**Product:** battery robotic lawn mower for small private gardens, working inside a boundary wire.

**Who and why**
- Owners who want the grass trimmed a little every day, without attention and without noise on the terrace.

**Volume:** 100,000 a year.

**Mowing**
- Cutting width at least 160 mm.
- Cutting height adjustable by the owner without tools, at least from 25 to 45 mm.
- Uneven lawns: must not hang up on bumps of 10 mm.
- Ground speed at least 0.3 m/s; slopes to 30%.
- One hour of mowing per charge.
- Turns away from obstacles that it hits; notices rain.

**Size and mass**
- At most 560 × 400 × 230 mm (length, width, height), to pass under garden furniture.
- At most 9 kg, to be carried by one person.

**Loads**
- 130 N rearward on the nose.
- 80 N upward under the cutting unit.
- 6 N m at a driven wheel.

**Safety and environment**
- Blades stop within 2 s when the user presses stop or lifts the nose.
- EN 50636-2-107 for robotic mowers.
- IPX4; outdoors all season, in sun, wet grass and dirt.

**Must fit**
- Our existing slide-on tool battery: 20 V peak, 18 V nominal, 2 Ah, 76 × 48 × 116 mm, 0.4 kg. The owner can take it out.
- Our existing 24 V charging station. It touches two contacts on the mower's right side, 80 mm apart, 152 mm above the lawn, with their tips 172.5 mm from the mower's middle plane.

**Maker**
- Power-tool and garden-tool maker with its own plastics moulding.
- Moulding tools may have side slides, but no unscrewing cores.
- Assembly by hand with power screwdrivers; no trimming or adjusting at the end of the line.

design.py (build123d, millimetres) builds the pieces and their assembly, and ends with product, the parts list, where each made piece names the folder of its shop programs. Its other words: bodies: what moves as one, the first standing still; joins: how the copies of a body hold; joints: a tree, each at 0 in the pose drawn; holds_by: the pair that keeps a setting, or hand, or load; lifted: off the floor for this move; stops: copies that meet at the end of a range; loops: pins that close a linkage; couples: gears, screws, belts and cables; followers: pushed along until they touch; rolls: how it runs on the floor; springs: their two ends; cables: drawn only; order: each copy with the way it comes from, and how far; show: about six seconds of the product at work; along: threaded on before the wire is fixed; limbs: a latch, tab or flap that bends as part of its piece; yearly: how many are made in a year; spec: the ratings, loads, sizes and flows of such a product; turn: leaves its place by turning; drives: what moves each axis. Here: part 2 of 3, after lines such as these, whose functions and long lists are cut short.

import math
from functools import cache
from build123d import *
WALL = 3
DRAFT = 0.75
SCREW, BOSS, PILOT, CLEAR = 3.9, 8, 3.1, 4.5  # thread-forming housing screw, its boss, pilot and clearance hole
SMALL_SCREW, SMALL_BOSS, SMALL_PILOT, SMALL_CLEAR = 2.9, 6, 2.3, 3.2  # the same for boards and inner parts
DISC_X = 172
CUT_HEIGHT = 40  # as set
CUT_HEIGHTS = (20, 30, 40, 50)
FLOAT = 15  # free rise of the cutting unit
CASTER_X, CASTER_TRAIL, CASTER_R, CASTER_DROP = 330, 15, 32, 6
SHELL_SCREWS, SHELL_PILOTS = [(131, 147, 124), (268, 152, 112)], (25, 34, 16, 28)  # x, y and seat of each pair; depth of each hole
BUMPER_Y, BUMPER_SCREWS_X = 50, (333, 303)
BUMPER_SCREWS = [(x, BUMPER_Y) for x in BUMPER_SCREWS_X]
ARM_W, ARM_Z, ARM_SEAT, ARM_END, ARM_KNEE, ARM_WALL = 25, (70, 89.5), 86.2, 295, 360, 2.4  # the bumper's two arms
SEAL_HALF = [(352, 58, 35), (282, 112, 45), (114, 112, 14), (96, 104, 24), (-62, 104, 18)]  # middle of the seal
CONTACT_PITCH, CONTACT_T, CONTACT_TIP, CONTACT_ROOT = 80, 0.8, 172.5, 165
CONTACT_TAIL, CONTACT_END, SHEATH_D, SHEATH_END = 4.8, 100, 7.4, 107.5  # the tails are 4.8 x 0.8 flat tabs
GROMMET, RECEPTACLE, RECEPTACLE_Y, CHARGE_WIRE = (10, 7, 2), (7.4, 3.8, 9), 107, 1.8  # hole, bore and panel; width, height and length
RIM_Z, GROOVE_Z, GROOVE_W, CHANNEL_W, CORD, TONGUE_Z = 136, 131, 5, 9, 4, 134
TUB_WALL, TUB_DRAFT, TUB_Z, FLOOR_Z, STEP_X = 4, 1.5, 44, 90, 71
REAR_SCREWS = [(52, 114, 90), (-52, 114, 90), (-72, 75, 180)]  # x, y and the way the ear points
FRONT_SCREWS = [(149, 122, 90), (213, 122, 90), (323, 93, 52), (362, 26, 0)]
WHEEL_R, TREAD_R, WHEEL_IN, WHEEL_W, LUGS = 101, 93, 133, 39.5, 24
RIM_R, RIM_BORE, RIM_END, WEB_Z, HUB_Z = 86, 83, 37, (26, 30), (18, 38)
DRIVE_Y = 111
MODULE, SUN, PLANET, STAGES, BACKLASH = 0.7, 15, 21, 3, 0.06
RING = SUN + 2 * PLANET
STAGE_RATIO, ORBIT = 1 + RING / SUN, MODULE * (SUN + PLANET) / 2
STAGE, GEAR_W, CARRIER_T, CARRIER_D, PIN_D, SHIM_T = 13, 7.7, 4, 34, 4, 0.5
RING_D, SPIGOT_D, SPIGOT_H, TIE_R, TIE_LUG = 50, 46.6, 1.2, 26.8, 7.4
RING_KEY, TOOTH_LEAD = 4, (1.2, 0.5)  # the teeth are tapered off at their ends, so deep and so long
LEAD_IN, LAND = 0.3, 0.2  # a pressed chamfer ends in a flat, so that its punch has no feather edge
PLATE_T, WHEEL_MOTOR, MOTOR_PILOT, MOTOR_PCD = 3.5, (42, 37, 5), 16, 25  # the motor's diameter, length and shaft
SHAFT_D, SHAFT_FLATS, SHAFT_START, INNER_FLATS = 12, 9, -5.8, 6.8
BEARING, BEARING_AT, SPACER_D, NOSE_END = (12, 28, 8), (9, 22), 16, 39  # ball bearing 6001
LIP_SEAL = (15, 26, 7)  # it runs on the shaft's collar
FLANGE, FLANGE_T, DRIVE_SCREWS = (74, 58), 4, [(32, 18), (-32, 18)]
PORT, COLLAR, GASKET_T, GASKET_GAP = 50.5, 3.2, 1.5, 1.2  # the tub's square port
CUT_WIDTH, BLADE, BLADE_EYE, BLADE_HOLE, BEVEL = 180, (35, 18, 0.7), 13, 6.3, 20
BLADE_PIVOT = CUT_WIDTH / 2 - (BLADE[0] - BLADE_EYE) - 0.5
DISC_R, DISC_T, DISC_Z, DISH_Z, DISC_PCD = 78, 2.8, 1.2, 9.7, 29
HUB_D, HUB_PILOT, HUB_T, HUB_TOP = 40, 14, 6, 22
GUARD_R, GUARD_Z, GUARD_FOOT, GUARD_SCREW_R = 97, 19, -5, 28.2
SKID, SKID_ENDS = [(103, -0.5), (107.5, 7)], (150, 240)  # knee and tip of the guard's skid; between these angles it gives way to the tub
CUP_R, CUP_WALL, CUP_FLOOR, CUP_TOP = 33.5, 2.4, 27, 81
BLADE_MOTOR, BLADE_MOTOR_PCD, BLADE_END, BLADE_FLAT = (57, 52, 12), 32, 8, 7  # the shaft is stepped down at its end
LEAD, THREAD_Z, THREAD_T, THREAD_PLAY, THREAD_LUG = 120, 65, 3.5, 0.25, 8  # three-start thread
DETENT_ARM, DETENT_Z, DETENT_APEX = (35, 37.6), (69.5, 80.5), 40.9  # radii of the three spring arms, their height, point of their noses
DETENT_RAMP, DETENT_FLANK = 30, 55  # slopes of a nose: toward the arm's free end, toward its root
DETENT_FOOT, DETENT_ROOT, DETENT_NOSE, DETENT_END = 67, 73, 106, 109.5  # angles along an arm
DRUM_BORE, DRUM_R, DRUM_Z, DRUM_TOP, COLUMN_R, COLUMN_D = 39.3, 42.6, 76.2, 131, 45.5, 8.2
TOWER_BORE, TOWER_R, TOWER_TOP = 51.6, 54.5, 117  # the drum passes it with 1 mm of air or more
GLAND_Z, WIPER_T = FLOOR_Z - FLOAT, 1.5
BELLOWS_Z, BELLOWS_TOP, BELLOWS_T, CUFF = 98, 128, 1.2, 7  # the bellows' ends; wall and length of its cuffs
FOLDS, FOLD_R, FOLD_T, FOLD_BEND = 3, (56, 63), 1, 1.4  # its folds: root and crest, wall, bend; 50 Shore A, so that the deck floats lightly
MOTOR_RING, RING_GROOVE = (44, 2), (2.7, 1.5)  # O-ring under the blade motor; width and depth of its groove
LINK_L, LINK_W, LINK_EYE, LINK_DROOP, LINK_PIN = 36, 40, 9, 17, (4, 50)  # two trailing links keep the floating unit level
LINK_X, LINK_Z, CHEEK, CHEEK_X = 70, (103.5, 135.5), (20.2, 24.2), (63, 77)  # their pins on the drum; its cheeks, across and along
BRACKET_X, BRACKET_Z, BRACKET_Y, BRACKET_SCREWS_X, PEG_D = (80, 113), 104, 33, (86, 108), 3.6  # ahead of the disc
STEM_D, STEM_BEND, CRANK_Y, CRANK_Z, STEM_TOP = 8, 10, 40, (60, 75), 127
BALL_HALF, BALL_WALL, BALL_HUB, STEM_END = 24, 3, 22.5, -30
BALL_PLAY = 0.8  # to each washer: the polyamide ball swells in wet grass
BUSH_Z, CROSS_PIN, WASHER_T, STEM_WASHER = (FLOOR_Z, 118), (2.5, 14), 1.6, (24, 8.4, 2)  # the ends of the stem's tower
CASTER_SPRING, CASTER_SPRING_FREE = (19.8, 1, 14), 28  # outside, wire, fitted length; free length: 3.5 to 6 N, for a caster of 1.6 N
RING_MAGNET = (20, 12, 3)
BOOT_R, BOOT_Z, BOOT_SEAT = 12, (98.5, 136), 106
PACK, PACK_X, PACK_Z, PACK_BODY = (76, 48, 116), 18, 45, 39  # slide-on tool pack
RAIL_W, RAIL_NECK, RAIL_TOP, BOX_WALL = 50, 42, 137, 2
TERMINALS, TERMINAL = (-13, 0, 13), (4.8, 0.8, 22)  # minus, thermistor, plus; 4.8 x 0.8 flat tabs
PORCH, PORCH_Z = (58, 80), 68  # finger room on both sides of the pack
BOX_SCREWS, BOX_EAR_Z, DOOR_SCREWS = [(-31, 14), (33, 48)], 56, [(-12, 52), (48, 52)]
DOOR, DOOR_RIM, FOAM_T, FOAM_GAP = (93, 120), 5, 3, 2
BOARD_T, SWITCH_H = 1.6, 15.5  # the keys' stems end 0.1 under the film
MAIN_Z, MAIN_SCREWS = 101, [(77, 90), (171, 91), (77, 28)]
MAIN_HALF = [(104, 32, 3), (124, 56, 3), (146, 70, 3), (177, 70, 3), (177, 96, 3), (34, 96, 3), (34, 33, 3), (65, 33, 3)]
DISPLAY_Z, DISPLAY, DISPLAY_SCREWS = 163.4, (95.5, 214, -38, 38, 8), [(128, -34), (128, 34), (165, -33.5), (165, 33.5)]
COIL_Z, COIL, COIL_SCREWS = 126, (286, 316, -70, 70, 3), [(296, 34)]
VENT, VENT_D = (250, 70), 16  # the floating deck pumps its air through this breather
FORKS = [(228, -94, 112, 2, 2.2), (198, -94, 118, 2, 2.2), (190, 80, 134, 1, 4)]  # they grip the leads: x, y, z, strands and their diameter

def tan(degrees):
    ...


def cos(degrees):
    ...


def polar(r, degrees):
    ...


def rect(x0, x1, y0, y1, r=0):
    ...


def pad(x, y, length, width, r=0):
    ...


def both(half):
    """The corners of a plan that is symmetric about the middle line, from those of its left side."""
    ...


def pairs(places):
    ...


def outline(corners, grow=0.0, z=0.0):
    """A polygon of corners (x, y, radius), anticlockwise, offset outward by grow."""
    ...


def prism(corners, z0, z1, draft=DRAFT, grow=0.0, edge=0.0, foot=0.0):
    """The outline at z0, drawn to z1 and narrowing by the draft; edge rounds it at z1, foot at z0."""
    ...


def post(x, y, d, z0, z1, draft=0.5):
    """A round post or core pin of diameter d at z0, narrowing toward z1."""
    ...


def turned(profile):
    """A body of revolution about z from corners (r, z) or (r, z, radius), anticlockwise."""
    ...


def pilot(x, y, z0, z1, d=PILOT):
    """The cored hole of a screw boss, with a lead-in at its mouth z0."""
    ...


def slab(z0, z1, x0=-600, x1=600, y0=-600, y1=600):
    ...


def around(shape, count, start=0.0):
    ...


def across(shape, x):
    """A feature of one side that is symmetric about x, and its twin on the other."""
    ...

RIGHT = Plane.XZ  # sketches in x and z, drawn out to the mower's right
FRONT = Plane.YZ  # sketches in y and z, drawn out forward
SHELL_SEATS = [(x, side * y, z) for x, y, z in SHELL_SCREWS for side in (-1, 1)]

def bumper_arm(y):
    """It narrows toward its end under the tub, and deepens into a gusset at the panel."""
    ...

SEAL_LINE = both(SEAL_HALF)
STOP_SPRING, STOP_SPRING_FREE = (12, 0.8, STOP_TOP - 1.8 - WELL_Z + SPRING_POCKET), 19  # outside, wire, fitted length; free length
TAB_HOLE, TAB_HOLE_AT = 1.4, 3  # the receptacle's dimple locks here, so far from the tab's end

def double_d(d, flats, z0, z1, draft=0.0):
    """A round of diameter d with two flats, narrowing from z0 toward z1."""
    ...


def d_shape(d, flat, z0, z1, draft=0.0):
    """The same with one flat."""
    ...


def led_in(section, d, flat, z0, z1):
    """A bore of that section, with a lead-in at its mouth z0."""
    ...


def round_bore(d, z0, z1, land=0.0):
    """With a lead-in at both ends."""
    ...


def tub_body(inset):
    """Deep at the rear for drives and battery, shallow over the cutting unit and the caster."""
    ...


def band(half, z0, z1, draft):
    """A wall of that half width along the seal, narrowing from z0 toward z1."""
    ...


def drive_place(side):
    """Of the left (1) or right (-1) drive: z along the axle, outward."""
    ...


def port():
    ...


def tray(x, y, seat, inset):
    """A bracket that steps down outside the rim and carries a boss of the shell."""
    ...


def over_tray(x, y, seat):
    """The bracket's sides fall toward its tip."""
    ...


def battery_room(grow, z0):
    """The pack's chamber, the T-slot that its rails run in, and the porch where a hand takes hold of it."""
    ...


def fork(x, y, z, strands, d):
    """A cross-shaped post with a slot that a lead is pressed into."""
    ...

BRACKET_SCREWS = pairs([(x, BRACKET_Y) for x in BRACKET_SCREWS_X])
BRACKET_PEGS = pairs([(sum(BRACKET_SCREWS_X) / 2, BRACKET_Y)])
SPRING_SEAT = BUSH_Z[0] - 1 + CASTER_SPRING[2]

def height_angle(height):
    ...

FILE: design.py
@cache
def make_tub():
    low, high, at_disc = TUB_Z + TUB_WALL, FLOOR_Z + TUB_WALL, Pos(DISC_X, 0)
    with BuildPart() as tub:
        add(tub_body(0))
        add(band(CHANNEL_W / 2, RIM_Z, GROOVE_Z - 2.5, DRAFT))
        add([Pos(x, side * y) * Rot(0, 0, side * way) * prism(rect(-9, 5.5, -5.5, 5.5, 5), RIM_Z, RIM_Z - WALL) for x, y, way in REAR_SCREWS + FRONT_SCREWS for side in (-1, 1)])
        for x, y, seat in SHELL_SCREWS:
            under = prism(rect(x - 6.5, x + 6.5, 100, SEAL_HALF[1][1] + 2.2), seat - 4, GROOVE_Z - 2.6)
            add(across(tray(x, y, seat, 0) - tray(x, y, seat, WALL) - over_tray(x, y, seat) - under, x))
        for side in (-1, 1):  # collar and bosses for the drive
            seat = prism(pad(0, 0, PORT + 2 * COLLAR, PORT + 2 * COLLAR, 9 + COLLAR), -GASKET_GAP, -12, -0.5, 0.1)
            add(drive_place(side) * seat.fuse(*(post(x, y, BOSS, 0, -12, -0.5) for x, y in pairs(DRIVE_SCREWS))))
        for y in (-BUMPER_Y, BUMPER_Y):  # pads for the bumper's arms, and a lug behind each that takes the blow
            add([*(post(x, y, 14, FLOOR_Z + 1, FLOOR_Z - WALL) - bumper_arm(y) for x in BUMPER_SCREWS_X), prism(rect(ARM_END - WALL, ARM_END, y - ARM_W / 2, y + ARM_W / 2), FLOOR_Z + 1, FLOOR_Z - 7)])
        # What stands inside
        ribs = [Rot(0, 0, a) * prism(rect(TOWER_R - 1, 135, -1.1, 1.1), high - 1, high + 3.5) for a in (0, 25, -25, 55, -55, 90, -90, 125, -125)]
        standing = [post(DISC_X, 0, 2 * TOWER_R, TOWER_TOP, FLOOR_Z + 1, -0.5), *(at_disc * rib for rib in ribs),
                    post(CASTER_X, 0, 16, BUSH_Z[1], high, -0.5), *(fork(*place) for place in FORKS),
                    post(CASTER_X, 0, 2 * BOOT_R, BOOT_SEAT, high - 1, -0.5),
                    *(post(DISC_X + x, y, BOSS, BRACKET_Z, high - 1, -0.5) for x, y in BRACKET_SCREWS),
                    *(at_disc * (post(x, y, PEG_D, BRACKET_Z + WALL, high - 1, -0.5) + post(x, y, PEG_D, BRACKET_Z + WALL, BRACKET_Z + WALL + 1, 30)) for x, y in BRACKET_PEGS),
                    *(post(x, y, SMALL_BOSS, MAIN_Z, high - 1, -0.5) for x, y in pairs(MAIN_SCREWS)),
                    *(prism(pad(42, side * 96, 2, 20), MAIN_Z, low - 1, -0.5) for side in (-1, 1)),
                    *(prism(pad(-42, side * 69, 2.2, 76), low + 12, low - 1, -0.5) for side in (-1, 1)),
                    *(post(x, y, SMALL_BOSS + 1, COIL_Z, high - 1, -0.5) for x, y in pairs(COIL_SCREWS)),
                    *(post(x, y, SMALL_BOSS, BOX_EAR_Z, low - 1, -0.5) for x, y in pairs(BOX_SCREWS)),
                    *(post(x, y, BOSS, low + 10, low - 1, -0.5) for x, y in pairs(DOOR_SCREWS)),
                    *(post(x, y, BOSS, high + 11, high - 1, -0.5) for x, y in pairs(BUMPER_SCREWS))]
        add(tub_body(TUB_WALL).cut(*standing), mode=Mode.SUBTRACT)
        add(band(GROOVE_W / 2, RIM_Z + 0.5, GROOVE_Z, DRAFT), mode=Mode.SUBTRACT)
        add(post(DISC_X, 0, 2 * TOWER_BORE, FLOOR_Z - 0.5, TOWER_TOP + 0.5, -0.5), mode=Mode.SUBTRACT)
        coil = CASTER_SPRING[0] - CASTER_SPRING[1]
        add(post(CASTER_X, 0, coil + 2.2, FLOOR_Z - 1, SPRING_SEAT) - post(CASTER_X, 0, coil - 2.2, FLOOR_Z - 1, SPRING_SEAT, -0.5), mode=Mode.SUBTRACT)  # the caster spring's pocket
        add([Pos(CASTER_X, 0) * round_bore(STEM_D + 2, *BUSH_Z), *(drive_place(side) * port() for side in (-1, 1)), battery_room(0, TUB_Z - 1) & slab(0, low + 1), post(*VENT, VENT_D, FLOOR_Z - 1, high + 1, 0)], mode=Mode.SUBTRACT)
        add([*(post(x, y, CLEAR, RIM_Z - WALL - 1, RIM_Z + 1) for x, y in pairs(REAR_SCREWS + FRONT_SCREWS)),
             *(post(x, y, CLEAR, z - WALL - 1, z + 1) for x, y, z in SHELL_SEATS),
             *(drive_place(side) * pilot(x, y, 0, -10) for x, y in pairs(DRIVE_SCREWS) for side in (-1, 1)),
             *(pilot(x, y, MAIN_Z, MAIN_Z - 9, SMALL_PILOT) for x, y in pairs(MAIN_SCREWS)),
             *(hole for x, y in pairs(COIL_SCREWS) for hole in (pilot(x, y, COIL_Z, COIL_Z - 10, SMALL_PILOT), post(x, y, 3.6, FLOOR_Z - 1, COIL_Z - 12))),
             *(pilot(x, y, BOX_EAR_Z, BOX_EAR_Z - 9, SMALL_PILOT) for x, y in pairs(BOX_SCREWS)),
             *(pilot(x, y, TUB_Z, TUB_Z + 11) for x, y in pairs(DOOR_SCREWS)),
             *(pilot(x, y, FLOOR_Z - 1.4, FLOOR_Z + 12) for x, y in pairs(BUMPER_SCREWS)),
             *(pilot(DISC_X + x, y, BRACKET_Z, BRACKET_Z - 11) for x, y in BRACKET_SCREWS),
             *(at_disc * Rot(0, 0, height_angle(h)) * prism(rect(SKID[1][0] + 1, SKID[1][0] + 9, -0.8, 0.8), FLOOR_Z - 1, FLOOR_Z + 0.5, 5) for h in CUT_HEIGHTS)], mode=Mode.SUBTRACT)  # ticks of the four heights
    return tub.part


@cache
def make_body_seal():
    with BuildPart() as seal:
        path = outline(SEAL_LINE)
        with BuildSketch(Plane(path @ 0, z_dir=path % 0)):
            Circle(CORD / 2)
        sweep(path=path)
    return seal.part


TERMINAL_Y, BOX_EAR = 3 - PACK[1] / 2, rect(-13, 4, -4, 4, 3.5)
TERMINAL_PLACES = [Pos(PACK_X + x - TERMINAL[1] / 2, TERMINAL_Y, RAIL_TOP + 4) * FRONT.location for x in TERMINALS]


def box_ears():
    return [Pos(x, y) * Rot(0, 0, 180 if abs(y) < PACK[1] / 2 else math.copysign(90, y)) for x, y in pairs(BOX_SCREWS)]


@cache
def make_battery_box():
    floor, tabs = TUB_Z + TUB_WALL, [place * make_battery_terminal() for place in TERMINAL_PLACES]
    with BuildPart() as box:
        add(battery_room(BOX_WALL, floor))
        add([place * prism(BOX_EAR, BOX_EAR_Z, BOX_EAR_Z + 2.5) for place in box_ears()])
        add(prism(pad(PACK_X, TERMINAL_Y, 36, 9.4, 1), RAIL_TOP + 1, RAIL_TOP + 4))
        add(battery_room(0, floor - 1), mode=Mode.SUBTRACT)
        add([post(x, y, SMALL_CLEAR, BOX_EAR_Z - 1, BOX_EAR_Z + 3) for x, y in pairs(BOX_SCREWS)], mode=Mode.SUBTRACT)
        add(tabs, mode=Mode.SUBTRACT)  # moulded in, held both ways by their shoulders
    return box.part


TERMINAL_HOLE = (TAB_HOLE, 0, 5.2)
TERMINAL_OUTLINE = [(x * side, y, r) for side in (1, -1) for x, y, r in [(TERMINAL[0] / 2, 8 - TERMINAL[2], 1.2), (TERMINAL[0] / 2, -2.8, 0), (3.3, -2.8, 0.4), (3.3, -1.2, 0.4), (TERMINAL[0] / 2, -1.2, 0), (TERMINAL[0] / 2, 8, 1.2)][::side]]


@cache
def make_battery_terminal():
    with BuildPart() as terminal:
        with BuildSketch():
            add(Face(outline(TERMINAL_OUTLINE)))
            with Locations(TERMINAL_HOLE[1:]):
                Circle(TERMINAL_HOLE[0] / 2, mode=Mode.SUBTRACT)
        extrude(amount=TERMINAL[1])
    return terminal.part


DOOR_TOP = TUB_Z - FOAM_GAP
DOOR_SEAL = [pad(PACK_X, 0, PACK[0] + 5 + 2 * width, PORCH[1] + 5 + 2 * width, 4 + width) for width in (0, 4)]


@cache
def make_battery_door():
    with BuildPart() as door:
        add(prism(pad(PACK_X, 0, *DOOR, 8), DOOR_TOP, DOOR_TOP - WALL - DOOR_RIM, 1, edge=1.2))
        add(prism(pad(PACK_X, 0, *DOOR, 8), DOOR_TOP - WALL, DOOR_TOP - WALL - DOOR_RIM - 1, -1, -2.6), mode=Mode.SUBTRACT)  # the rim keeps it flat on the gasket
        add([post(x, y, BOSS, TUB_Z, DOOR_TOP - 1, -1) for x, y in pairs(DOOR_SCREWS)])
        add([post(x, y, CLEAR, DOOR_TOP - WALL - 1, TUB_Z + 1) for x, y in pairs(DOOR_SCREWS)], mode=Mode.SUBTRACT)
    return door.part


def flat_gasket(inner, outer, thick):
    with BuildPart() as gasket:
        with BuildSketch():
            add(Face(outline(outer)))
            add(Face(outline(inner)), mode=Mode.SUBTRACT)
        extrude(amount=thick)
    return gasket.part


@cache
def make_door_gasket():
    return flat_gasket(*DOOR_SEAL, FOAM_T)


DOOR_PAD = (56, 26, 4)


@cache
def make_door_pad():
    with BuildPart() as cushion:
        with BuildSketch():
            RectangleRounded(*DOOR_PAD[:2], 4)
        extrude(amount=DOOR_PAD[2])
    return cushion.part


# ---------------------------------------------------------------- Wheel drive

def gear_outline(teeth, tip, root, thinner):
    """Involute teeth of 20 degrees, one of them on +x; tip and root in modules from the pitch circle."""
    pitch = MODULE * teeth / 2
    base, outer, inner = pitch * cos(20), pitch + tip * MODULE, pitch - root * MODULE
    involute = lambda r: math.degrees(math.tan(a := math.acos(min(base / r, 1))) - a)
    half = lambda r: 90 / teeth - math.degrees(thinner / 2 / pitch) + involute(pitch) - involute(r)
    start = max(base, inner)
    radii, edges = [start, (start + outer) / 2, outer], []
    for k in range(teeth):
        at = lambda r, side, k=k: Vector(*polar(r, k * 360 / teeth + side * half(r)))
        edges += [Edge.make_three_point_arc(*(at(r, -1) for r in radii)), Edge.make_line(at(outer, -1), at(outer, 1)), Edge.make_three_point_arc(*(at(r, 1) for r in radii[::-1]))]
        gap = [at(start, 1), *([at(inner, 1), at(inner, -1, k + 1)] if inner < start else []), at(start, -1, k + 1)]
        edges += [Edge.make_line(a, b) for a, b in zip(gap, gap[1:])]
    return Face(Wire(edges))


def pinion_outline(teeth):
    return gear_outline(teeth, 1, 1.25, BACKLASH)


def ring_bore():
    return gear_outline(RING, 1.2, 0.7, 0)


TIES = [polar(TIE_R, 45 + 90 * k) for k in range(4)]
PIN_PLACES = [polar(ORBIT, 120 * k) for k in range(3)]
RING_TOP = STAGE + SPIGOT_H
RING_AT = [-RING_TOP - STAGE * (STAGES - 1 - k) for k in range(STAGES)]  # where each stage begins
MOTOR_AT = RING_AT[0] - SHIM_T - PLATE_T
CARRIER_AT = STAGE - SHIM_T - 0.3 - CARRIER_T
PIN_HOLE, PLANET_BORE = PIN_D - 0.02, PIN_D + 0.1  # a press fit and a running fit


def lugged_ring():
    with BuildSketch() as plan:
        Circle(RING_D / 2)
        with Locations(*TIES):
            Circle(TIE_LUG / 2)
        fillet(plan.vertices().filter_by(lambda v: abs(math.hypot(v.X, v.Y) - RING_D / 2) < 0.01 and abs(v.Y) > 1), 2)
    return plan.sketch


def keyed(d, key):
    """A spigot or its recess, with the key that keeps the teeth of all rings in line."""
    with BuildSketch() as plan:
        Circle(d / 2)
        Rectangle(RING_D / 2 + 1, key, align=(Align.MIN, Align.CENTER))
    return plan.sketch


def ring_spigot():
    with BuildSketch() as plan:
        add(keyed(SPIGOT_D - 0.1, RING_KEY - 0.1))
        Circle(RING_D / 2, mode=Mode.INTERSECT)
    return plan.sketch


@cache
def make_ring_gear():
    tips, (deep, long) = MODULE * (RING / 2 - 0.7), TOOTH_LEAD
    with BuildPart() as ring:
        extrude(Pos(0, 0, SPIGOT_H) * lugged_ring(), amount=STAGE)
        extrude(ring_spigot(), amount=SPIGOT_H)
        extrude(Pos(0, 0, STAGE - SHIM_T) * keyed(SPIGOT_D, RING_KEY), amount=2 * SPIGOT_H, mode=Mode.SUBTRACT)
        extrude(ring_bore(), amount=RING_TOP, dir=(0, 0, 1), mode=Mode.SUBTRACT)
        add([turned([(0, 0), (tips + deep, 0), (tips + LAND, long), (0, long)]), *(post(x, y, SMALL_CLEAR, 0, RING_TOP, 0) for x, y in TIES)], mode=Mode.SUBTRACT)
    return ring.part


def tooth_lead(teeth, end, way):
    """What is tapered off the teeth at the end that faces that way, so that they find the gaps as the train is stacked."""
    tips, (deep, long) = MODULE * (teeth / 2 + 1), TOOTH_LEAD
    return turned([(tips - deep, end), (tips - LAND, end - way * long), (tips + 1, end - way * long), (tips + 1, end)][::way])


def cut_gear(teeth, bore):
    with BuildPart() as gear:
        extrude(pinion_outline(teeth), amount=GEAR_W, dir=(0, 0, 1))
        add([bore, tooth_lead(teeth, 0, -1), tooth_lead(teeth, GEAR_W, 1)], mode=Mode.SUBTRACT)
    return gear.part


@cache
def make_planet():
    return cut_gear(PLANET, round_bore(PLANET_BORE, 0, GEAR_W, LAND))


@cache
def make_input_planet():
    return cut_gear(PLANET, round_bore(PIN_D + 0.2, 0, GEAR_W))


@cache
def make_pinion():
    return cut_gear(SUN, led_in(d_shape, WHEEL_MOTOR[2] + 0.06, WHEEL_MOTOR[2] - 0.44, 0, GEAR_W))


def carrier_plate():
    with BuildPart() as plate:
        Cylinder(CARRIER_D / 2, CARRIER_T, align=(Align.CENTER, Align.CENTER, Align.MIN))
        with Locations(*PIN_PLACES):
            Hole(PIN_HOLE / 2)
        add([post(x, y, PIN_HOLE + 2 * LEAD_IN, 0, 2 * LEAD_IN, 45) for x, y in PIN_PLACES], mode=Mode.SUBTRACT)  # the pins go in from this side, until they are flush with the other
    return plate.part


SUN_TOP = STAGE - CARRIER_AT + GEAR_W + 0.15


@cache
def make_sun_carrier():
    with BuildPart() as carrier:
        add(carrier_plate())
        extrude(pinion_outline(SUN), amount=SUN_TOP, dir=(0, 0, 1))
        add(tooth_lead(SUN, SUN_TOP, 1), mode=Mode.SUBTRACT)
    return carrier.part


OUTPUT_HUB, OUTPUT_BORE = (18, INNER_FLATS - RING_AT[-1] - CARRIER_AT), (SHAFT_D + 0.05, SHAFT_FLATS + 0.05)


@cache
def make_output_carrier():
    with BuildPart() as carrier:
        add(carrier_plate())
        add(post(0, 0, OUTPUT_HUB[0], 0, OUTPUT_HUB[1], 0))
        add(led_in(double_d, *OUTPUT_BORE, OUTPUT_HUB[1], 0), mode=Mode.SUBTRACT)
    return carrier.part


SHIM = (SPIGOT_D - 0.4, 13)


@cache
def make_stage_washer():
    with BuildPart() as washer:
        with BuildSketch():
            Circle(SHIM[0] / 2)
            Circle(SHIM[1] / 2, mode=Mode.SUBTRACT)
        extrude(amount=SHIM_T)
    return washer.part


MOTOR_SCREWS = [polar(MOTOR_PCD / 2, 90 * k) for k in range(4)]


@cache
def make_motor_plate():
    top = PLATE_T + SHIM_T + SPIGOT_H
    with BuildPart() as plate:
        add([post(0, 0, RING_D, top, 0, DRAFT), *(post(x, y, TIE_LUG, top, 0, DRAFT) for x, y in TIES)])
        extrude(Pos(0, 0, PLATE_T) * keyed(SPIGOT_D + 0.25, RING_KEY + 0.2), amount=top, mode=Mode.SUBTRACT)
        add([post(0, 0, MOTOR_PILOT + 0.1, -1, top, 0), *(post(x, y, SMALL_CLEAR, -1, top + 1, -0.5) for x, y in TIES)], mode=Mode.SUBTRACT)
        sunk = turned([(0, -1), (1.6, -1), (1.6, PLATE_T - 1.96), (3.46, PLATE_T - 0.1), (3.46, PLATE_T + 1), (0, PLATE_T + 1)])
        add([Pos(x, y) * sunk for x, y in MOTOR_SCREWS], mode=Mode.SUBTRACT)
    return plate.part


SEAT_D, SEAT_MOUTH, SEAT_CHAMFER = BEARING[1] + 0.01, 4.5, 0.5  # H7: the outer rings stand still, and slide in
SHOULDER_AT, BORE_GROOVE = BEARING_AT[1] + BEARING[2], (29.4, 1.3)  # DIN 472, 28 x 1.2
TIE_BOSS, TIE_TAP, TIE_DRILL = 10.3, 6.8, 7.8


def housing_casting():
    """Flange, keyed spigot, nose and bosses, before the seats are bored and the tie screws' holes are tapped."""
    r, seal, c = BEARING[1] / 2, LIP_SEAL[1] / 2, SEAT_CHAMFER
    with BuildPart() as casting:
        add(prism(pad(0, 0, *FLANGE, 6), 0, FLANGE_T, 1.5))
        add(turned([(0, 0), (r + 4.2, 0), (r + 3.1, NOSE_END), (0, NOSE_END)]))
        add(turned([(20.6, -SPIGOT_H), (SPIGOT_D / 2 - 0.35, -SPIGOT_H), (SPIGOT_D / 2 - 0.05, -SPIGOT_H + 0.3), (SPIGOT_D / 2 - 0.05, 1), (20.6, 1)]))
        add(prism(rect(22, RING_D / 2 - 0.2, (0.1 - RING_KEY) / 2, (RING_KEY - 0.1) / 2), 0, -SPIGOT_H, 2))
        add([post(x, y, BOSS - 1, FLANGE_T - 1, TIE_BOSS, 1.5) for x, y in TIES])
        add(around(prism(rect(r + 2, TIE_R, -1.1, 1.1), FLANGE_T - 1, 8.5, 1.5), 8))
        cored = [(0, -2), (r + 0.9, -2), (r + 0.6, SEAT_MOUTH), (r - 0.25, SEAT_MOUTH), (r - 0.7, SHOULDER_AT - 0.3), (seal - 0.25, SHOULDER_AT - 0.3), (seal - 0.45, NOSE_END - c - 0.45),
                 (seal + c, NOSE_END), (0, NOSE_END)]
        add([turned(cored), *(post(x, y, CLEAR, -1, FLANGE_T + 1, 1.5) for x, y in pairs(DRIVE_SCREWS))], mode=Mode.SUBTRACT)
    return casting.part


@cache
def make_bearing_housing():
    r, c, (groove, width), seat = SEAT_D / 2, SEAT_CHAMFER, BORE_GROOVE, BEARING_AT[0]
    with BuildPart() as housing:
        add(housing_casting())
        add(turned([(0, SEAT_MOUTH), (r + c, SEAT_MOUTH), (r, SEAT_MOUTH + c), (r, seat - width), (groove / 2, seat - width), (groove / 2, seat), (r, seat), (r, SHOULDER_AT),
                    (LIP_SEAL[1] / 2, SHOULDER_AT), (LIP_SEAL[1] / 2, NOSE_END), (0, NOSE_END)]), mode=Mode.SUBTRACT)  # one bore for both bearings, stepped down for the seal
        add([hole for x, y in TIES for hole in (post(x, y, 3, 0, TIE_TAP, 0), post(x, y, 2.5, 0, TIE_DRILL, 0))], mode=Mode.SUBTRACT)  # M3
    return housing.part


SPACER_BORE, SPACER_L = SHAFT_D + 0.1, BEARING_AT[1] - BEARING_AT[0] - BEARING[2]


@cache
def make_bearing_spacer():
    with BuildPart() as spacer:
        Cylinder(SPACER_D / 2, SPACER_L, align=(Align.CENTER, Align.CENTER, Align.MIN))
        add(round_bore(SPACER_BORE, 0, SPACER_L, LAND), mode=Mode.SUBTRACT)
    return spacer.part


DRIVE_SEAL = [pad(0, 0, PORT + 2 * width, PORT + 2 * width, 9 + width) for width in (0.1, COLLAR)]


@cache
def make_drive_gasket():
    return flat_gasket(*DRIVE_SEAL, GASKET_T)


WHEEL_AT = WHEEL_IN - DRIVE_Y
SHAFT_END, OUTER_FLATS = WHEEL_AT + HUB_Z[1] - 0.2, WHEEL_AT + HUB_Z[0]
CLIP_GROOVE = (11.5, 1.1)  # DIN 471, 12 x 1
CLIP_AT, COLLAR_LEAD = BEARING_AT[0] - CLIP_GROOVE[1], (0.5, 1)  # the seal's lips ride up this lead-in
SHAFT_CHAMFER, SHAFT_TAP, SHAFT_DRILL = 0.8, 13, 17


@cache
def make_wheel_shaft():
    r, c, collar, (rise, run) = SHAFT_D / 2, SHAFT_CHAMFER, LIP_SEAL[0] / 2, COLLAR_LEAD
    groove = [(r, CLIP_AT), (CLIP_GROOVE[0] / 2, CLIP_AT), (CLIP_GROOVE[0] / 2, BEARING_AT[0]), (r, BEARING_AT[0])]
    shoulders = [(r, SHOULDER_AT), (collar, SHOULDER_AT), (collar, OUTER_FLATS - run), (collar - rise, OUTER_FLATS), (r, OUTER_FLATS)]
    tapped = [(2.5, SHAFT_END), (2.5, SHAFT_END - SHAFT_TAP), (2.1, SHAFT_END - SHAFT_TAP), (2.1, SHAFT_END - SHAFT_DRILL), (0, SHAFT_END - SHAFT_DRILL - 2.1 * tan(20))]  # M5
    with BuildPart() as shaft:
        add(turned([(0, SHAFT_START), (r - c, SHAFT_START), (r, SHAFT_START + c), *groove, *shoulders, (r, SHAFT_END - c), (r - c, SHAFT_END), *tapped]))
        for z0, z1 in ((SHAFT_START - 1, INNER_FLATS), (OUTER_FLATS, SHAFT_END + 1)):
            add(around(slab(z0, z1, -r, r, SHAFT_FLATS / 2, SHAFT_D), 2), mode=Mode.SUBTRACT)
    return shaft.part


# ---------------------------------------------------------------- Cutting unit

def thread(r0, r1, a0, a1, z0, z1):
    """A stretch of the height thread from angle a0 to a1, whose faces lie at z0 and z1 where it crosses +x."""
    count = max(round((a1 - a0) / 10), 2)
    angles = [a0 + (a1 - a0) * k / count for k in range(count + 1)]
    return Solid.make_loft([Pos(0, 0, a * LEAD / 360) * Rot(0, 0, a) * (RIGHT * outline(rect(r0, r1, z0, z1))) for a in angles])


RIB_Z = CUT_HEIGHT + THREAD_Z
RIB_FROM, RIB_TO = height_angle(CUT_HEIGHTS[0]) - THREAD_LUG - 4, height_angle(CUT_HEIGHTS[-1]) + THREAD_LUG + 2
COLUMNS = [polar(COLUMN_R, 120 * k) for k in range(3)]
PIVOT_X, PIVOT_RISE = LINK_X + LINK_L * cos(LINK_DROOP), LINK_L * cos(90 - LINK_DROOP)  # the links' pins on the bracket
FLOAT_ANGLE = LINK_DROOP + math.degrees(math.asin((FLOAT - PIVOT_RISE) / LINK_L))


def under_ribs(r0, r1):
    return around(thread(r0, r1, RIB_TO + 1 - 120, RIB_TO + 1, RIB_Z - 60, RIB_Z), 3)


def detent_nose(tip):
    """A wedge that points along +x, rounded at its tip. Raising the cut pushes the arm nose first, so that side is a flat ramp, on which it can't jam."""
    return [(DETENT_APEX, 0, tip), (DETENT_APEX - 4, 4 / tan(DETENT_RAMP), 0), (DETENT_APEX - 4, -4 / tan(DETENT_FLANK), 0)]


def pin_holes(x, rise):
    """The links' pins turn in these holes of the two cheeks, which have a lead-in outside."""
    (inside, outside), r = CHEEK, LINK_PIN[0] / 2 + 0.1
    hole = turned([(0, inside), (r, inside), (r, outside - 0.6), (r + 0.6, outside), (0, outside)])
    return [Pos(x, 0, z + rise) * Rot(-90 * side, 0, 0) * hole for side in (-1, 1) for z in LINK_Z]


def drum_cheek(side):
    """It reaches from the drum over the bellows and down beside it."""
    (near, far), (y0, y1), top = CHEEK_X, sorted(side * y for y in CHEEK), LINK_Z[1] + 6.5
    beam = [(30, TOWER_TOP + 1, 0), (48, TOWER_TOP + 1, 0), (48, BELLOWS_TOP, 0), (far + 1, BELLOWS_TOP, 0), (far + 1, top, 0), (46, top, 0), (30, DRUM_TOP - 3, 0)]
    beam = prism(rect(29, far, y0, y1), TOWER_TOP, top + 1, 0.5, (BELLOWS_TOP - TOWER_TOP) * tan(0.5) - 0.05) & RIGHT * prism(beam, -30, 30, 0)
    return (beam - post(0, 0, 2 * DRUM_R - 1, TOWER_TOP, top + 1, 0.5)) + prism(rect(near, far, y0, y1), BELLOWS_TOP, LINK_Z[0] - 6, 0.5, -0.05)


@cache
def make_height_drum():
    flange, near = TOWER_TOP + WALL, CHEEK_X[0]
    with BuildPart() as drum:
        add(turned([(DRUM_BORE, DRUM_Z), (DRUM_R - 0.2, DRUM_Z), (DRUM_R + 0.2, TOWER_TOP), (TOWER_R - 0.15, TOWER_TOP, 0.7), (TOWER_R, BELLOWS_TOP), (TOWER_R - 0.1, DRUM_TOP),
                    (TOWER_R - 2.6, DRUM_TOP), (TOWER_R - 2.8, flange), (DRUM_R + 0.3, flange), (DRUM_R + 0.1, DRUM_TOP), (DRUM_BORE + 1.4, DRUM_TOP), (DRUM_BORE + 0.5, DRUM_TOP - 1)]))
        add([post(x, y, COLUMN_D, TOWER_TOP + 1, GLAND_Z) for x, y in COLUMNS])  # bosses for the gland
        add([drum_cheek(side) for side in (-1, 1)])
        add([slab(BELLOWS_TOP, DRUM_TOP, 40, near - 1, -CHEEK[0] - 1, CHEEK[0] + 1) - post(0, 0, 2 * TOWER_R - 2, TOWER_TOP, DRUM_TOP, 0),
             prism(rect(near - WALL, near, -CHEEK[0] - 1, CHEEK[0] + 1), BELLOWS_TOP, LINK_Z[1] + 6.5, 0.5)])  # they tie the cheeks together
        add([post(0, 0, 2 * DRUM_BORE + 1.8, DRUM_Z - 1, BELLOWS_TOP, 0.6) & part for part in under_ribs(30, 42)], mode=Mode.SUBTRACT)
        for height in CUT_HEIGHTS:
            flute = prism(detent_nose(0.3), height + DETENT_Z[0] - 0.6, DRUM_TOP + 1, -0.5, 0.08)
            add(around(flute, 3, DETENT_NOSE + height_angle(height)), mode=Mode.SUBTRACT)
        rib = thread(CUP_R + 0.4, DRUM_BORE + 1.6, RIB_FROM, RIB_TO, RIB_Z - THREAD_T / 2, RIB_Z + THREAD_T / 2)
        stop = thread(CUP_R + 0.7, DRUM_BORE + 1.3, RIB_FROM + 0.5, RIB_FROM + 4, RIB_Z, RIB_Z + THREAD_T / 2 + 4)
        add(around(rib + stop, 3))
        add([hole for x, y in COLUMNS for hole in (pilot(x, y, GLAND_Z, GLAND_Z + 10, SMALL_PILOT), post(x, y, 4.8, flange + 1, GLAND_Z + 12))], mode=Mode.SUBTRACT)
        add(pin_holes(LINK_X, 0), mode=Mode.SUBTRACT)
    return drum.part

@cache
def make_link():
    """About its pin on the bracket."""
    with BuildPart() as link:
        for end in (-LINK_W / 2, LINK_W / 2):
            add([post(0, 0, LINK_EYE, 0, end), post(-LINK_L, 0, LINK_EYE, 0, end), prism(rect(-LINK_L, 0, -WALL / 2, WALL / 2), 0, end, 0.5)])
        add([Pos(x, 0) * round_bore(LINK_PIN[0], -LINK_W / 2, LINK_W / 2) for x in (0, -LINK_L)], mode=Mode.SUBTRACT)
    return link.part


@cache
def make_link_bracket():
    (near, far), top = BRACKET_X, LINK_Z[1] + PIVOT_RISE + 5.5
    rake = RIGHT * prism([(near, BRACKET_Z + WALL, 0), (PIVOT_X - 6, top + 1, 0), (near - 1, top + 1, 0), (near - 1, BRACKET_Z + WALL, 0)], -30, 30, 0)
    with BuildPart() as bracket:
        add(prism(rect(far - WALL, far, -CHEEK[0] - 1, CHEEK[0] + 1), BRACKET_Z, top, 0.5))
        for side in (-1, 1):
            add(prism(rect(near, far, *sorted(side * y for y in CHEEK)), BRACKET_Z, top, 0.5) - rake)
            add(prism(rect(near, far, *sorted((side * (CHEEK[0] + 1), side * (BRACKET_Y + 6)))), BRACKET_Z, BRACKET_Z + WALL, 0.5))
        add([*pin_holes(PIVOT_X, PIVOT_RISE), *(post(x, y, CLEAR, BRACKET_Z - 1, BRACKET_Z + WALL + 1) for x, y in BRACKET_SCREWS),
             *(Pos(x, y) * round_bore(PEG_D + 0.2, BRACKET_Z, BRACKET_Z + WALL) for x, y in BRACKET_PEGS)], mode=Mode.SUBTRACT)
    return bracket.part


GUARD_SCREWS = [polar(GUARD_SCREW_R, 45 + 90 * k) for k in range(4)]
BLADE_MOTOR_SCREWS = [polar(BLADE_MOTOR_PCD / 2, 90 * k) for k in range(4)]
MOTOR_FACE = CUP_FLOOR + WALL


def cup_lugs(r1, reach=THREAD_T, grow=0.0):
    """One lug rides on each rib of the drum, and one runs under it."""
    near = THREAD_T / 2 + THREAD_PLAY
    lugs = [(-THREAD_LUG, -1, THREAD_Z + near), (1, THREAD_LUG, THREAD_Z - near - THREAD_T)]
    return [lug for a0, a1, z in lugs for lug in around(thread(CUP_R - 1 - 5 * grow, r1, a0 - grow, a1 + grow, z + grow, z + reach), 3)]


def sector(r0, r1, a0, a1, z0, z1, draft=0.0):
    """It narrows downward by the draft."""
    lean = (z1 - z0) * tan(draft)
    ring = turned([(r0 + lean, z0), (r1 - lean, z0), (r1, z1), (r0, z1)])
    return ring & prism([(*polar(r, a), 0) for r, a in ((r0 / 2, a0), (2 * r1, a0), (2 * r1, a1), (r0 / 2, a1))], z1, z0, draft)


def detent_windows():
    """The cup's wall is cut down behind each spring arm."""
    return around(sector(CUP_R - CUP_WALL - 1, CUP_R + 0.5, DETENT_ROOT, DETENT_END + 1, DETENT_Z[0] - 1, CUP_TOP + 1, 0.6), 3)


@cache
def make_motor_cup():
    foot, inner = CUP_R - (CUP_TOP - GUARD_Z) * tan(0.5), CUP_R - CUP_WALL
    with BuildPart() as cup:
        add(turned([(inner - 0.3, GUARD_Z), (foot - 0.6, GUARD_Z), (foot, GUARD_Z + 1.5), (CUP_R, CUP_TOP), (inner, CUP_TOP), (inner - 0.5, MOTOR_FACE), (11.1, MOTOR_FACE), (11.1, CUP_FLOOR), (inner - 0.4, CUP_FLOOR)]))
        add([post(x, y, SMALL_BOSS, GUARD_Z, CUP_FLOOR + 1, -0.5) for x, y in GUARD_SCREWS])
        add(cup_lugs(DRUM_BORE - 0.4))
        add(detent_windows(), mode=Mode.SUBTRACT)
        # Three arms click 1 mm deep into the drum's flutes, and hold the height against weight, blade motor and a skid that drags
        nose = Rot(0, 0, DETENT_NOSE) * prism(detent_nose(0.6), *DETENT_Z[::-1], 0.6) & sector(DETENT_ARM[0] + 1, DETENT_APEX, DETENT_ROOT, DETENT_END, *DETENT_Z, 0.6)
        add(around(nose.fuse(sector(*DETENT_ARM, DETENT_FOOT, DETENT_END, *DETENT_Z, 0.6), sector(inner + 1, DETENT_ARM[1] - 1, DETENT_FOOT, DETENT_ROOT - 0.3, *DETENT_Z, 0.6)), 3))
        add(turned([(MOTOR_RING[0] / 2 + r, MOTOR_FACE + z) for r, z, _ in rect(0, RING_GROOVE[0], -RING_GROOVE[1], 1)]), mode=Mode.SUBTRACT)
        add([*(pilot(x, y, GUARD_Z, CUP_FLOOR + 1, SMALL_PILOT) for x, y in GUARD_SCREWS), *(post(x, y, CLEAR, CUP_FLOOR - 1, MOTOR_FACE + 1) for x, y in BLADE_MOTOR_SCREWS)], mode=Mode.SUBTRACT)
    return cup.part


@cache
def make_gland():
    inner, foot = CUP_R + 0.3, CUT_HEIGHTS[-1] + GUARD_Z
    with BuildPart() as gland:  # it clamps the wiper and stops the height setting; its three ears stop the float, and leave the tower open below
        add(turned([(inner, foot), (inner + 2.4, foot), (inner + 2.5, GLAND_Z - 2.5), (DRUM_R - 0.3, GLAND_Z - 2.5), (DRUM_R - 0.2, GLAND_Z), (inner + 0.1, GLAND_Z)]))
        add(around(prism(rect(DRUM_BORE - 2, TOWER_R + 2, -6, 6, 2), GLAND_Z, GLAND_Z - 2.5, 1), 3))
        add([post(x, y, SMALL_CLEAR, foot, GLAND_Z + 1, 0) for x, y in COLUMNS], mode=Mode.SUBTRACT)
    return gland.part


WIPER = (2 * DRUM_R - 2.2, 2 * CUP_R - 1.6)


@cache
def make_wiper():
    with BuildPart() as wiper:
        with BuildSketch():
            Circle(WIPER[0] / 2)
            Circle(WIPER[1] / 2, mode=Mode.SUBTRACT)
        extrude(amount=WIPER_T)
    return wiper.part


def bellows_line(side):
    """The wall's outer face (side 1), middle (0) or inner face (-1) as (r, z, radius): round folds between two cuffs."""
    cuff, half = TOWER_R - 0.1 + BELLOWS_T * (1 + side) / 2, side * FOLD_T / 2
    low, high = BELLOWS_Z + CUFF + FOLD_T / 2, BELLOWS_TOP - CUFF - FOLD_T / 2
    step, (root, crest) = (high - low) / (2 * FOLDS - 1), (r + half for r in FOLD_R)
    line = [(cuff, BELLOWS_Z, 0)]
    for k in range(FOLDS):
        under, over = low + 2 * k * step - half, low + (2 * k + 1) * step + half
        line += [(root if k else cuff, under, FOLD_BEND - half), (crest, under, FOLD_BEND + half), (crest, over, FOLD_BEND + half), (root if k + 1 < FOLDS else cuff, over, FOLD_BEND - half)]
    return [*line, (cuff, BELLOWS_TOP, 0)]


@cache
def make_bellows():
    with BuildPart() as bellows:
        add(turned([*bellows_line(1), *bellows_line(-1)[::-1]]))
    return bellows.part


def skid_drains():
    return [post(*polar(GUARD_R + 2.2, a), 3, GUARD_FOOT, SKID[1][1], -1) for a in range(-80, 111, 20)]


@cache
def make_guard():
    knee, under, foot, ((bend_r, bend_z), (tip_r, tip_z)) = DISC_R - 3, GUARD_Z - 2.5, GUARD_FOOT, SKID
    skid = [(GUARD_R - 1.5, foot, 1), (bend_r, bend_z, 10), (tip_r, tip_z), (tip_r - 2.1, tip_z + 1.2), (bend_r - 1.7, bend_z + 1.75, 7.5), (GUARD_R, foot + 3.7)]
    ends = [Vector(*polar(GUARD_R, a)) for a in SKID_ENDS]
    ahead = [end + Vector(*polar(90, a + turn)) for end, a, turn in zip(ends, SKID_ENDS, (-90, 90))]
    front = [(p.X, p.Y, 0) for p in (*ends, ahead[1], Vector(140, -140), Vector(140, 140), ahead[0])]
    with BuildPart() as guard:  # its rim reaches 5 mm under the blades; its smooth skid lifts the unit, and is the hand wheel of the height setting
        add(turned([(HUB_D / 2 + 1.5, under), (knee - 0.7, under, 5), (GUARD_R - 2.7, 4.8, 2), (GUARD_R - 2.5, foot), *skid, (GUARD_R - 0.2, 6.2, 4), (knee, GUARD_Z, 7), (HUB_D / 2 + 1.5, GUARD_Z)]))
        add(prism(front, foot, GUARD_Z, 0) + post(0, 0, 2 * GUARD_R + 0.2, foot, GUARD_Z, 0), mode=Mode.INTERSECT)
        grip = prism(rect(GUARD_R - 2, tip_r, -1, 1), foot, tip_z, 1) & RIGHT * prism([(GUARD_R - 1, foot + 2, 0), (bend_r - 1, bend_z + 1, 0), (tip_r - 2, tip_z - 1, 0), (GUARD_R - 1, tip_z - 1, 0)], -2, 2, 0)
        add([Rot(0, 0, a) * grip for a in range(-90, 121, 20)])  # for the fingertips, behind the skid
        add(skid_drains(), mode=Mode.SUBTRACT)
        add(prism([(tip_r - 3, 0, 0.3), (tip_r + 1, -2, 0), (tip_r + 1, 2, 0)], foot, tip_z + 2, 0), mode=Mode.SUBTRACT)  # this notch points to the height's tick
        add([post(x, y, SMALL_CLEAR, under - 1, GUARD_Z + 1, 0) for x, y in GUARD_SCREWS], mode=Mode.SUBTRACT)
    return guard.part


DISC_SCREWS = [polar(DISC_PCD / 2, 60 + 120 * k) for k in range(3)]
HUB_Z0, HUB_BOSS, HUB_CHAMFER, HUB_BORE = DISH_Z + DISC_T, 16, 0.4, (BLADE_END + 0.04, BLADE_FLAT + 0.04)
HUB_FOOT = HUB_Z0 - 2.5


@cache
def make_disc():
    flat, rim, top = HUB_D / 2 + 2, 50, DISC_Z + DISC_T
    with BuildPart() as disc:
        add(turned([(HUB_PILOT / 2 + 0.1, DISH_Z), (flat, DISH_Z, 8), (rim, DISC_Z, 8), (DISC_R - 0.2, DISC_Z, 1.5), (DISC_R, top + 3), (DISC_R - 2.2, top + 3), (DISC_R - 2.4, top, 0.5), (rim + 0.4, top, 6), (flat + 0.4, HUB_Z0, 10), (HUB_PILOT / 2 + 0.1, HUB_Z0)]))
        add(around(post(BLADE_PIVOT, 0, 10, top - 1, DISH_Z, 1), 3))
        add([*around(post(BLADE_PIVOT, 0, 5, DISC_Z - 1, DISC_Z + 6.8, 0), 3), *(post(x, y, CLEAR, DISH_Z - 1, HUB_Z0 + 1, 0) for x, y in DISC_SCREWS)], mode=Mode.SUBTRACT)
    return disc.part


@cache
def make_hub():
    top, c = HUB_Z0 + HUB_T, HUB_CHAMFER
    with BuildPart() as hub:
        add(turned([(0, HUB_FOOT), (HUB_PILOT / 2 - c, HUB_FOOT), (HUB_PILOT / 2, HUB_FOOT + c), (HUB_PILOT / 2, HUB_Z0), (HUB_D / 2 - c, HUB_Z0), (HUB_D / 2, HUB_Z0 + c),
                    (HUB_D / 2, top - c), (HUB_D / 2 - c, top), (HUB_BOSS / 2, top), (HUB_BOSS / 2, HUB_TOP - c), (HUB_BOSS / 2 - c, HUB_TOP), (0, HUB_TOP)]))
        add([d_shape(*HUB_BORE, HUB_FOOT, HUB_TOP), post(0, 0, HUB_BORE[0] + 2 * c, HUB_TOP, HUB_TOP - 2, 45)], mode=Mode.SUBTRACT)  # its top bears all round on the shaft's shoulder
        with Locations(*DISC_SCREWS):
            Cylinder(2, 2 * HUB_TOP, mode=Mode.SUBTRACT)  # M4
    return hub.part


BLADE_OUTLINE = rect(-BLADE_EYE, BLADE[0] - BLADE_EYE, -BLADE[1] / 2, BLADE[1] / 2, 0.5)


@cache
def make_blade():
    length, width, thick = BLADE
    with BuildPart() as blade:
        with BuildSketch():
            add(Face(outline(BLADE_OUTLINE)))
            Circle(BLADE_HOLE / 2, mode=Mode.SUBTRACT)
        extrude(amount=thick)
        bevel = [(width / 2 + 1, -tan(BEVEL), 0), (width / 2 + 1, 2 * thick, 0), (width / 2 - 2 * thick / tan(BEVEL), 2 * thick, 0)]
        add(around(FRONT * prism(bevel, -length, length, 0), 2), mode=Mode.SUBTRACT)  # both edges cut: the disc turns either way
    return blade.part


BLADE_NECK = (1.55, 1)  # radius and length of the relief behind the thread
BLADE_SCREW = [(0, -3.2), (3.6, -3.2), (4.8, -2), (4.8, -0.3), (4.5, 0), (3, 0), (3, DISC_Z), (BLADE_NECK[0], DISC_Z), (BLADE_NECK[0], DISC_Z + BLADE_NECK[1]),
               (2, DISC_Z + BLADE_NECK[1]), (2, DISC_Z + 5.5), (1.6, DISC_Z + 6), (0, DISC_Z + 6)]  # M4, with a shoulder
BLADE_SOCKET = (3, 2)


@cache
def make_blade_screw():
    with BuildPart() as screw:
        add(turned(BLADE_SCREW))
        with BuildSketch(Plane.XY.offset(BLADE_SCREW[0][1])):
            RegularPolygon(BLADE_SOCKET[0] / 2, 6, major_radius=False)
        extrude(amount=BLADE_SOCKET[1], mode=Mode.SUBTRACT)
    return screw.part


# ---------------------------------------------------------------- Caster, about its stem

STEM_PATH = [(-CASTER_TRAIL, STEM_END, CASTER_R), (-CASTER_TRAIL, CRANK_Y, CASTER_R), (-CASTER_TRAIL, CRANK_Y, CRANK_Z[0]), (0, 0, CRANK_Z[1]), (0, 0, STEM_TOP)]
AXLE_PIN_Y = BALL_HUB + BALL_PLAY + WASHER_T + CROSS_PIN[0] / 2
STEM_WASHER_Z = BUSH_Z[0] - 1 - STEM_WASHER[2]
# The upper pin lies along the axle: its hole is on the neutral axis when the ball is knocked back
PIN_HOLES = [*(Pos(-CASTER_TRAIL, side * AXLE_PIN_Y, CASTER_R) for side in (-1, 1)), Pos(0, 0, STEM_WASHER_Z - CROSS_PIN[0] / 2) * Rot(90, 0, 0)]
STEM_TAP = 10


@cache
def make_caster_stem():
    with BuildPart() as stem:
        with BuildLine():
            FilletPolyline(*STEM_PATH, radius=STEM_BEND)
        with BuildSketch(Plane(STEM_PATH[0], z_dir=(0, 1, 0))):
            Circle(STEM_D / 2)
        sweep()
        with Locations(*PIN_HOLES):
            Cylinder(CROSS_PIN[0] / 2, STEM_D + 2, mode=Mode.SUBTRACT)
        add([post(0, 0, 4, STEM_TOP, STEM_TOP - STEM_TAP, 0), post(0, 0, 3.3, STEM_TOP, STEM_TOP - STEM_TAP - 2, 0)], mode=Mode.SUBTRACT)  # M4
    return stem.part


def ball_body(inset):
    r, top, recess = CASTER_R - inset, BALL_HALF - inset, 10.5 + inset
    with BuildPart() as body:
        Sphere(r)
        add(turned([(0, -inset), (CASTER_R + 1, -inset), (CASTER_R + 1, top), (recess + 0.5, top), (recess, BALL_HUB - inset), (0, BALL_HUB - inset)]), mode=Mode.INTERSECT)
    return body.part


BALL_PEG = (17, 3)


@cache
def make_caster_half():
    at, d = BALL_PEG
    with BuildPart() as half:
        add(ball_body(0))
        inside = [post(0, 0, STEM_D + 6, 0, BALL_HUB, -0.5), *around(prism(rect(5, CASTER_R, -0.9, 0.9), 0.3, BALL_HALF, -0.5), 6), *around(post(at, 0, d + 3.6, 0, BALL_HALF, -0.5), 2)]
        add(ball_body(BALL_WALL).cut(*inside), mode=Mode.SUBTRACT)
        add([post(0, 0, STEM_D + 0.25, BALL_HUB + 1, -1, -0.5), post(-at, 0, d + 0.15, -1, 20), post(at, 0, d, BALL_HALF + 1, 3)], mode=Mode.SUBTRACT)
        add(post(at, 0, d, 0, -3, 1))  # enters the hole in the other half
    return half.part


CAP_Z = BUSH_Z[1] + 1 + CASTER_DROP


@cache
def make_magnet_cap():
    outer, bore, thick = RING_MAGNET
    with BuildPart() as cap:  # it stops the drop, and takes the magnet away from the lift sensor
        add(turned([(STEM_D / 2 + 0.1, CAP_Z), (outer / 2, CAP_Z), (outer / 2, STEM_TOP), (bore / 2 - 0.1, STEM_TOP), (bore / 2 - 0.1, STEM_TOP + thick - 0.4), (bore / 2 - 0.5, STEM_TOP + thick),
                    (2.2, STEM_TOP + thick), (2.2, STEM_TOP), (STEM_D / 2 + 0.1, STEM_TOP)]))
    return cap.part


def boot_body(inset):
    (foot, top), r = BOOT_Z, BOOT_R + BELLOWS_T - 0.1 - inset
    return turned([(0, foot - inset), (r, foot - inset), (r, BOOT_SEAT + 1), (r - 0.7, top + BELLOWS_T - inset, 4 - inset), (0, top + BELLOWS_T - inset)])


@cache
def make_caster_boot():
    with BuildPart() as boot:  # it shuts the stem's bushes off from the dry room
        add(boot_body(0))
        add(boot_body(BELLOWS_T), mode=Mode.SUBTRACT)
    return boot.part


# ---------------------------------------------------------------- Circuit boards, bare

def bare_board(corners, screws):
    with BuildPart() as board:
        with BuildSketch():
            add(Face(outline(corners)))
            with Locations(*screws):
                Circle(SMALL_CLEAR / 2, mode=Mode.SUBTRACT)
        extrude(amount=BOARD_T)
    return board.part


@cache
def make_main_board():
    return bare_board(both(MAIN_HALF), pairs(MAIN_SCREWS))


@cache
def make_display_board():
    return bare_board(rect(*DISPLAY), DISPLAY_SCREWS)


@cache
def make_coil_board():
    return bare_board(rect(*COIL), pairs(COIL_SCREWS))


# ---------------------------------------------------------------- Springs, as the room that their coils take

def coil_room(outside, wire, length):
    return make_tube(outside, outside - 2 * wire, length)


@cache
def make_stop_spring():
    return coil_room(*STOP_SPRING)


@cache
def make_caster_spring():
    return coil_room(*CASTER_SPRING)  # it puts the caster out however the mower lies


# ---------------------------------------------------------------- Bought parts

@cache
def make_tube(outside, bore, length):
    with BuildPart() as tube:
        with BuildSketch():
            Circle(outside / 2)
            if bore:
                Circle(bore / 2, mode=Mode.SUBTRACT)
        extrude(amount=length)
    return tube.part


@cache
def make_pan_screw(d, length, head, height, point):
    with BuildPart() as screw:
        add(turned([(0, -length), (d * (0.1 if point else 0.38), -length), (d / 2, -length + d * (0.8 if point else 0.12)), (d / 2, 0), (head / 2, 0), (head / 2, 0.55 * height), (0.31 * head, height), (0, height)]))
        with Locations((0, 0, height)):
            Box(0.5 * head, 0.2 * d, height, mode=Mode.SUBTRACT)
            Box(0.2 * d, 0.5 * head, height, mode=Mode.SUBTRACT)
    return screw.part


def tapping(d, length):
    return make_pan_screw(d, length, 1.9 * d, 0.83 * d, True)


def machine_screw(d, length):
    return make_pan_screw(d, length, *{4: (8, 3.1), 5: (9.5, 3.7)}[d], False)  # ISO 7045


@cache
def make_sunk_screw():
    with BuildPart() as screw:  # ISO 10642, M3 x 8
        add(turned([(0, -8), (1.15, -8), (1.5, -7.6), (1.5, -1.86), (3.36, 0), (0, 0)]))
        with BuildSketch():
            RegularPolygon(1, 6, major_radius=False)
        extrude(amount=-1.2, mode=Mode.SUBTRACT)
    return screw.part


@cache
def make_cap_screw():
    with BuildPart() as screw:  # ISO 4762, M3 x 50
        add(turned([(0, -50), (1.15, -50), (1.5, -49.6), (1.5, 0), (2.75, 0), (2.75, 2.7), (2.5, 3), (0, 3)]))
        with BuildSketch(Plane.XY.offset(3)):
            RegularPolygon(1.25, 6, major_radius=False)
        extrude(amount=-1.6, mode=Mode.SUBTRACT)
    return screw.part


@cache
def make_motor_case(d, length, shaft, pilot_d, pcd, screw):
    """The mounting face lies on z = 0 and the shaft points to +z."""
    r, rotor = d / 2, 0.25 * d + 0.4
    with BuildPart() as case:
        add(turned([(0, -length), (r - 1, -length), (r, 1 - length), (r, -0.6), (r - 0.6, 0), (pilot_d / 2, 0), (pilot_d / 2, 2), (shaft / 2 + 0.05, 2), (shaft / 2 + 0.05, -8), (rotor, -8),
                    (rotor, 9 - length), (shaft / 2 + 0.05, 9 - length), (shaft / 2 + 0.05, 2 - length), (0, 2 - length)]))
        add(around(post(pcd / 2, 0, screw, 0, -6.5, 0), 4), mode=Mode.SUBTRACT)
    return case.part


@cache
def make_motor_rotor(d, length, shaft, end, out, flat, step, tap):
    """From the step on, the shaft has the diameter end and a flat."""
    with BuildPart() as rotor:
        add(turned([(0, 2.2 - length), (shaft / 2, 2.2 - length), (shaft / 2, 9.2 - length), (0.25 * d, 9.2 - length), (0.25 * d, -8.2), (shaft / 2, -8.2), (shaft / 2, step), (0, step)]))
        add(turned([(0, step), (end / 2, step), (end / 2, out - 0.3), (end / 2 - 0.3, out), (0, out)]))
        add(slab(step, out + 1, y0=flat - end / 2), mode=Mode.SUBTRACT)
        if tap:
            add(post(0, 0, tap, out, out - 11, 0), mode=Mode.SUBTRACT)
    return rotor.part


@cache
def make_lip_seal():
    r, outer, w = LIP_SEAL[0] / 2, LIP_SEAL[1] / 2, LIP_SEAL[2]
    with BuildPart() as seal:
        add(turned([(r, 0.3), (r + 1.5, 0), (outer - 0.5, 0), (outer, 0.7), (outer, w - 0.7), (outer - 0.5, w), (outer - 1.5, w), (outer - 1.5, 2), (r + 2.2, 2), (r + 2.6, w - 0.6), (r + 1.6, w - 0.4), (r, 5), (r + 1.2, 1.6), (r, 0.8)]))
    return seal.part


@cache
def make_o_ring(bore, cord):
    with BuildPart() as ring:
        Torus((bore + cord) / 2, cord / 2)
    return ring.part


@cache
def make_circlip():
    inner = CLIP_GROOVE[0] / 2
    with BuildPart() as ring:  # DIN 471, 12 x 1
        with BuildSketch():
            with Locations((0, 0.36)):
                Circle(inner + 1.44)
            with Locations((-3.35, -6.5), (3.35, -6.5)):
                Circle(1.75)
                Circle(0.85, mode=Mode.SUBTRACT)
            Circle(inner, mode=Mode.SUBTRACT)
            Rectangle(3.3, 12, align=(Align.CENTER, Align.MAX), mode=Mode.SUBTRACT)
        extrude(amount=1)
    return ring.part


@cache
def make_bore_circlip():
    outer = BORE_GROOVE[0] / 2
    with BuildPart() as ring:  # DIN 472, 28 x 1.2
        with BuildSketch():
            Circle(outer)
            with Locations((0, -0.58)):
                Circle(outer - 2.32, mode=Mode.SUBTRACT)
            with Locations((-4.7, -11.1), (4.7, -11.1)):
                Circle(2.1)
                Circle(1, mode=Mode.SUBTRACT)
            Rectangle(5.4, 2 * outer, align=(Align.CENTER, Align.MAX), mode=Mode.SUBTRACT)
        extrude(amount=1.2)
    return ring.part


@cache
def make_bush():
    with BuildPart() as bush:  # flanged, 8 x 10 x 10
        add(turned([(4.04, -9), (4.7, -9), (5, -8.2), (5, 0), (7.5, 0), (7.5, 1), (4.04, 1)]))
    return bush.part


@cache
def make_cuff_tie(seat):
    r = seat + BELLOWS_T - 0.15
    with BuildPart() as tie:
        add(make_tube(2 * r + 2.6, 2 * r, 4.8))
        add(slab(0, 4.8, r + 0.5, r + 4.5, -4, 4))
    return tie.part


@cache
def make_grommet():
    hole, bore, panel = (size / 2 for size in GROMMET)
    with BuildPart() as grommet:  # its barb snaps through the panel
        add(turned([(bore, -panel - 2), (hole - 0.2, -panel - 2), (hole + 1.2, -panel - 0.5), (hole + 1.2, -panel), (hole + 0.4, -panel), (hole + 0.4, panel), (hole + 2, panel),
                    (hole + 2, panel + 2, 0.8), (bore, panel + 2, 0.6)]))
    return grommet.part


@cache
def make_vent():
    r, bore = VENT_D / 2, VENT_D / 2 - 1.5
    with BuildPart() as vent:
        add(turned([(0, -7), (r + 2, -7), (r + 3, -6), (r + 3, 0), (r, 0), (r, TUB_WALL), (r + 0.5, TUB_WALL), (r - 0.2, TUB_WALL + 2.5), (0, TUB_WALL + 2.5),
                    (0, TUB_WALL + 2), (bore, TUB_WALL + 2), (bore, -5.5), (0, -5.5)]))
        add(around(slab(-5.5, -1.5, bore - 1, r + 4, -2.5, 2.5), 6), mode=Mode.SUBTRACT)
    return vent.part


@cache
def make_receptacle():
    """Its mouth lies on z = 0."""
    width, height, length = RECEPTACLE
    with BuildPart() as receptacle:
        add(prism(pad(0, 0, width, height, 0.8), 0, length, 0))
        add(Pos(0, 0, length) * make_tube(height, CHARGE_WIRE + 0.2, length))
        add(prism(pad(0, 0, CONTACT_TAIL, CONTACT_T - 0.1), 0, length - 1, 0), mode=Mode.SUBTRACT)  # the tab spreads its springs
    return receptacle.part
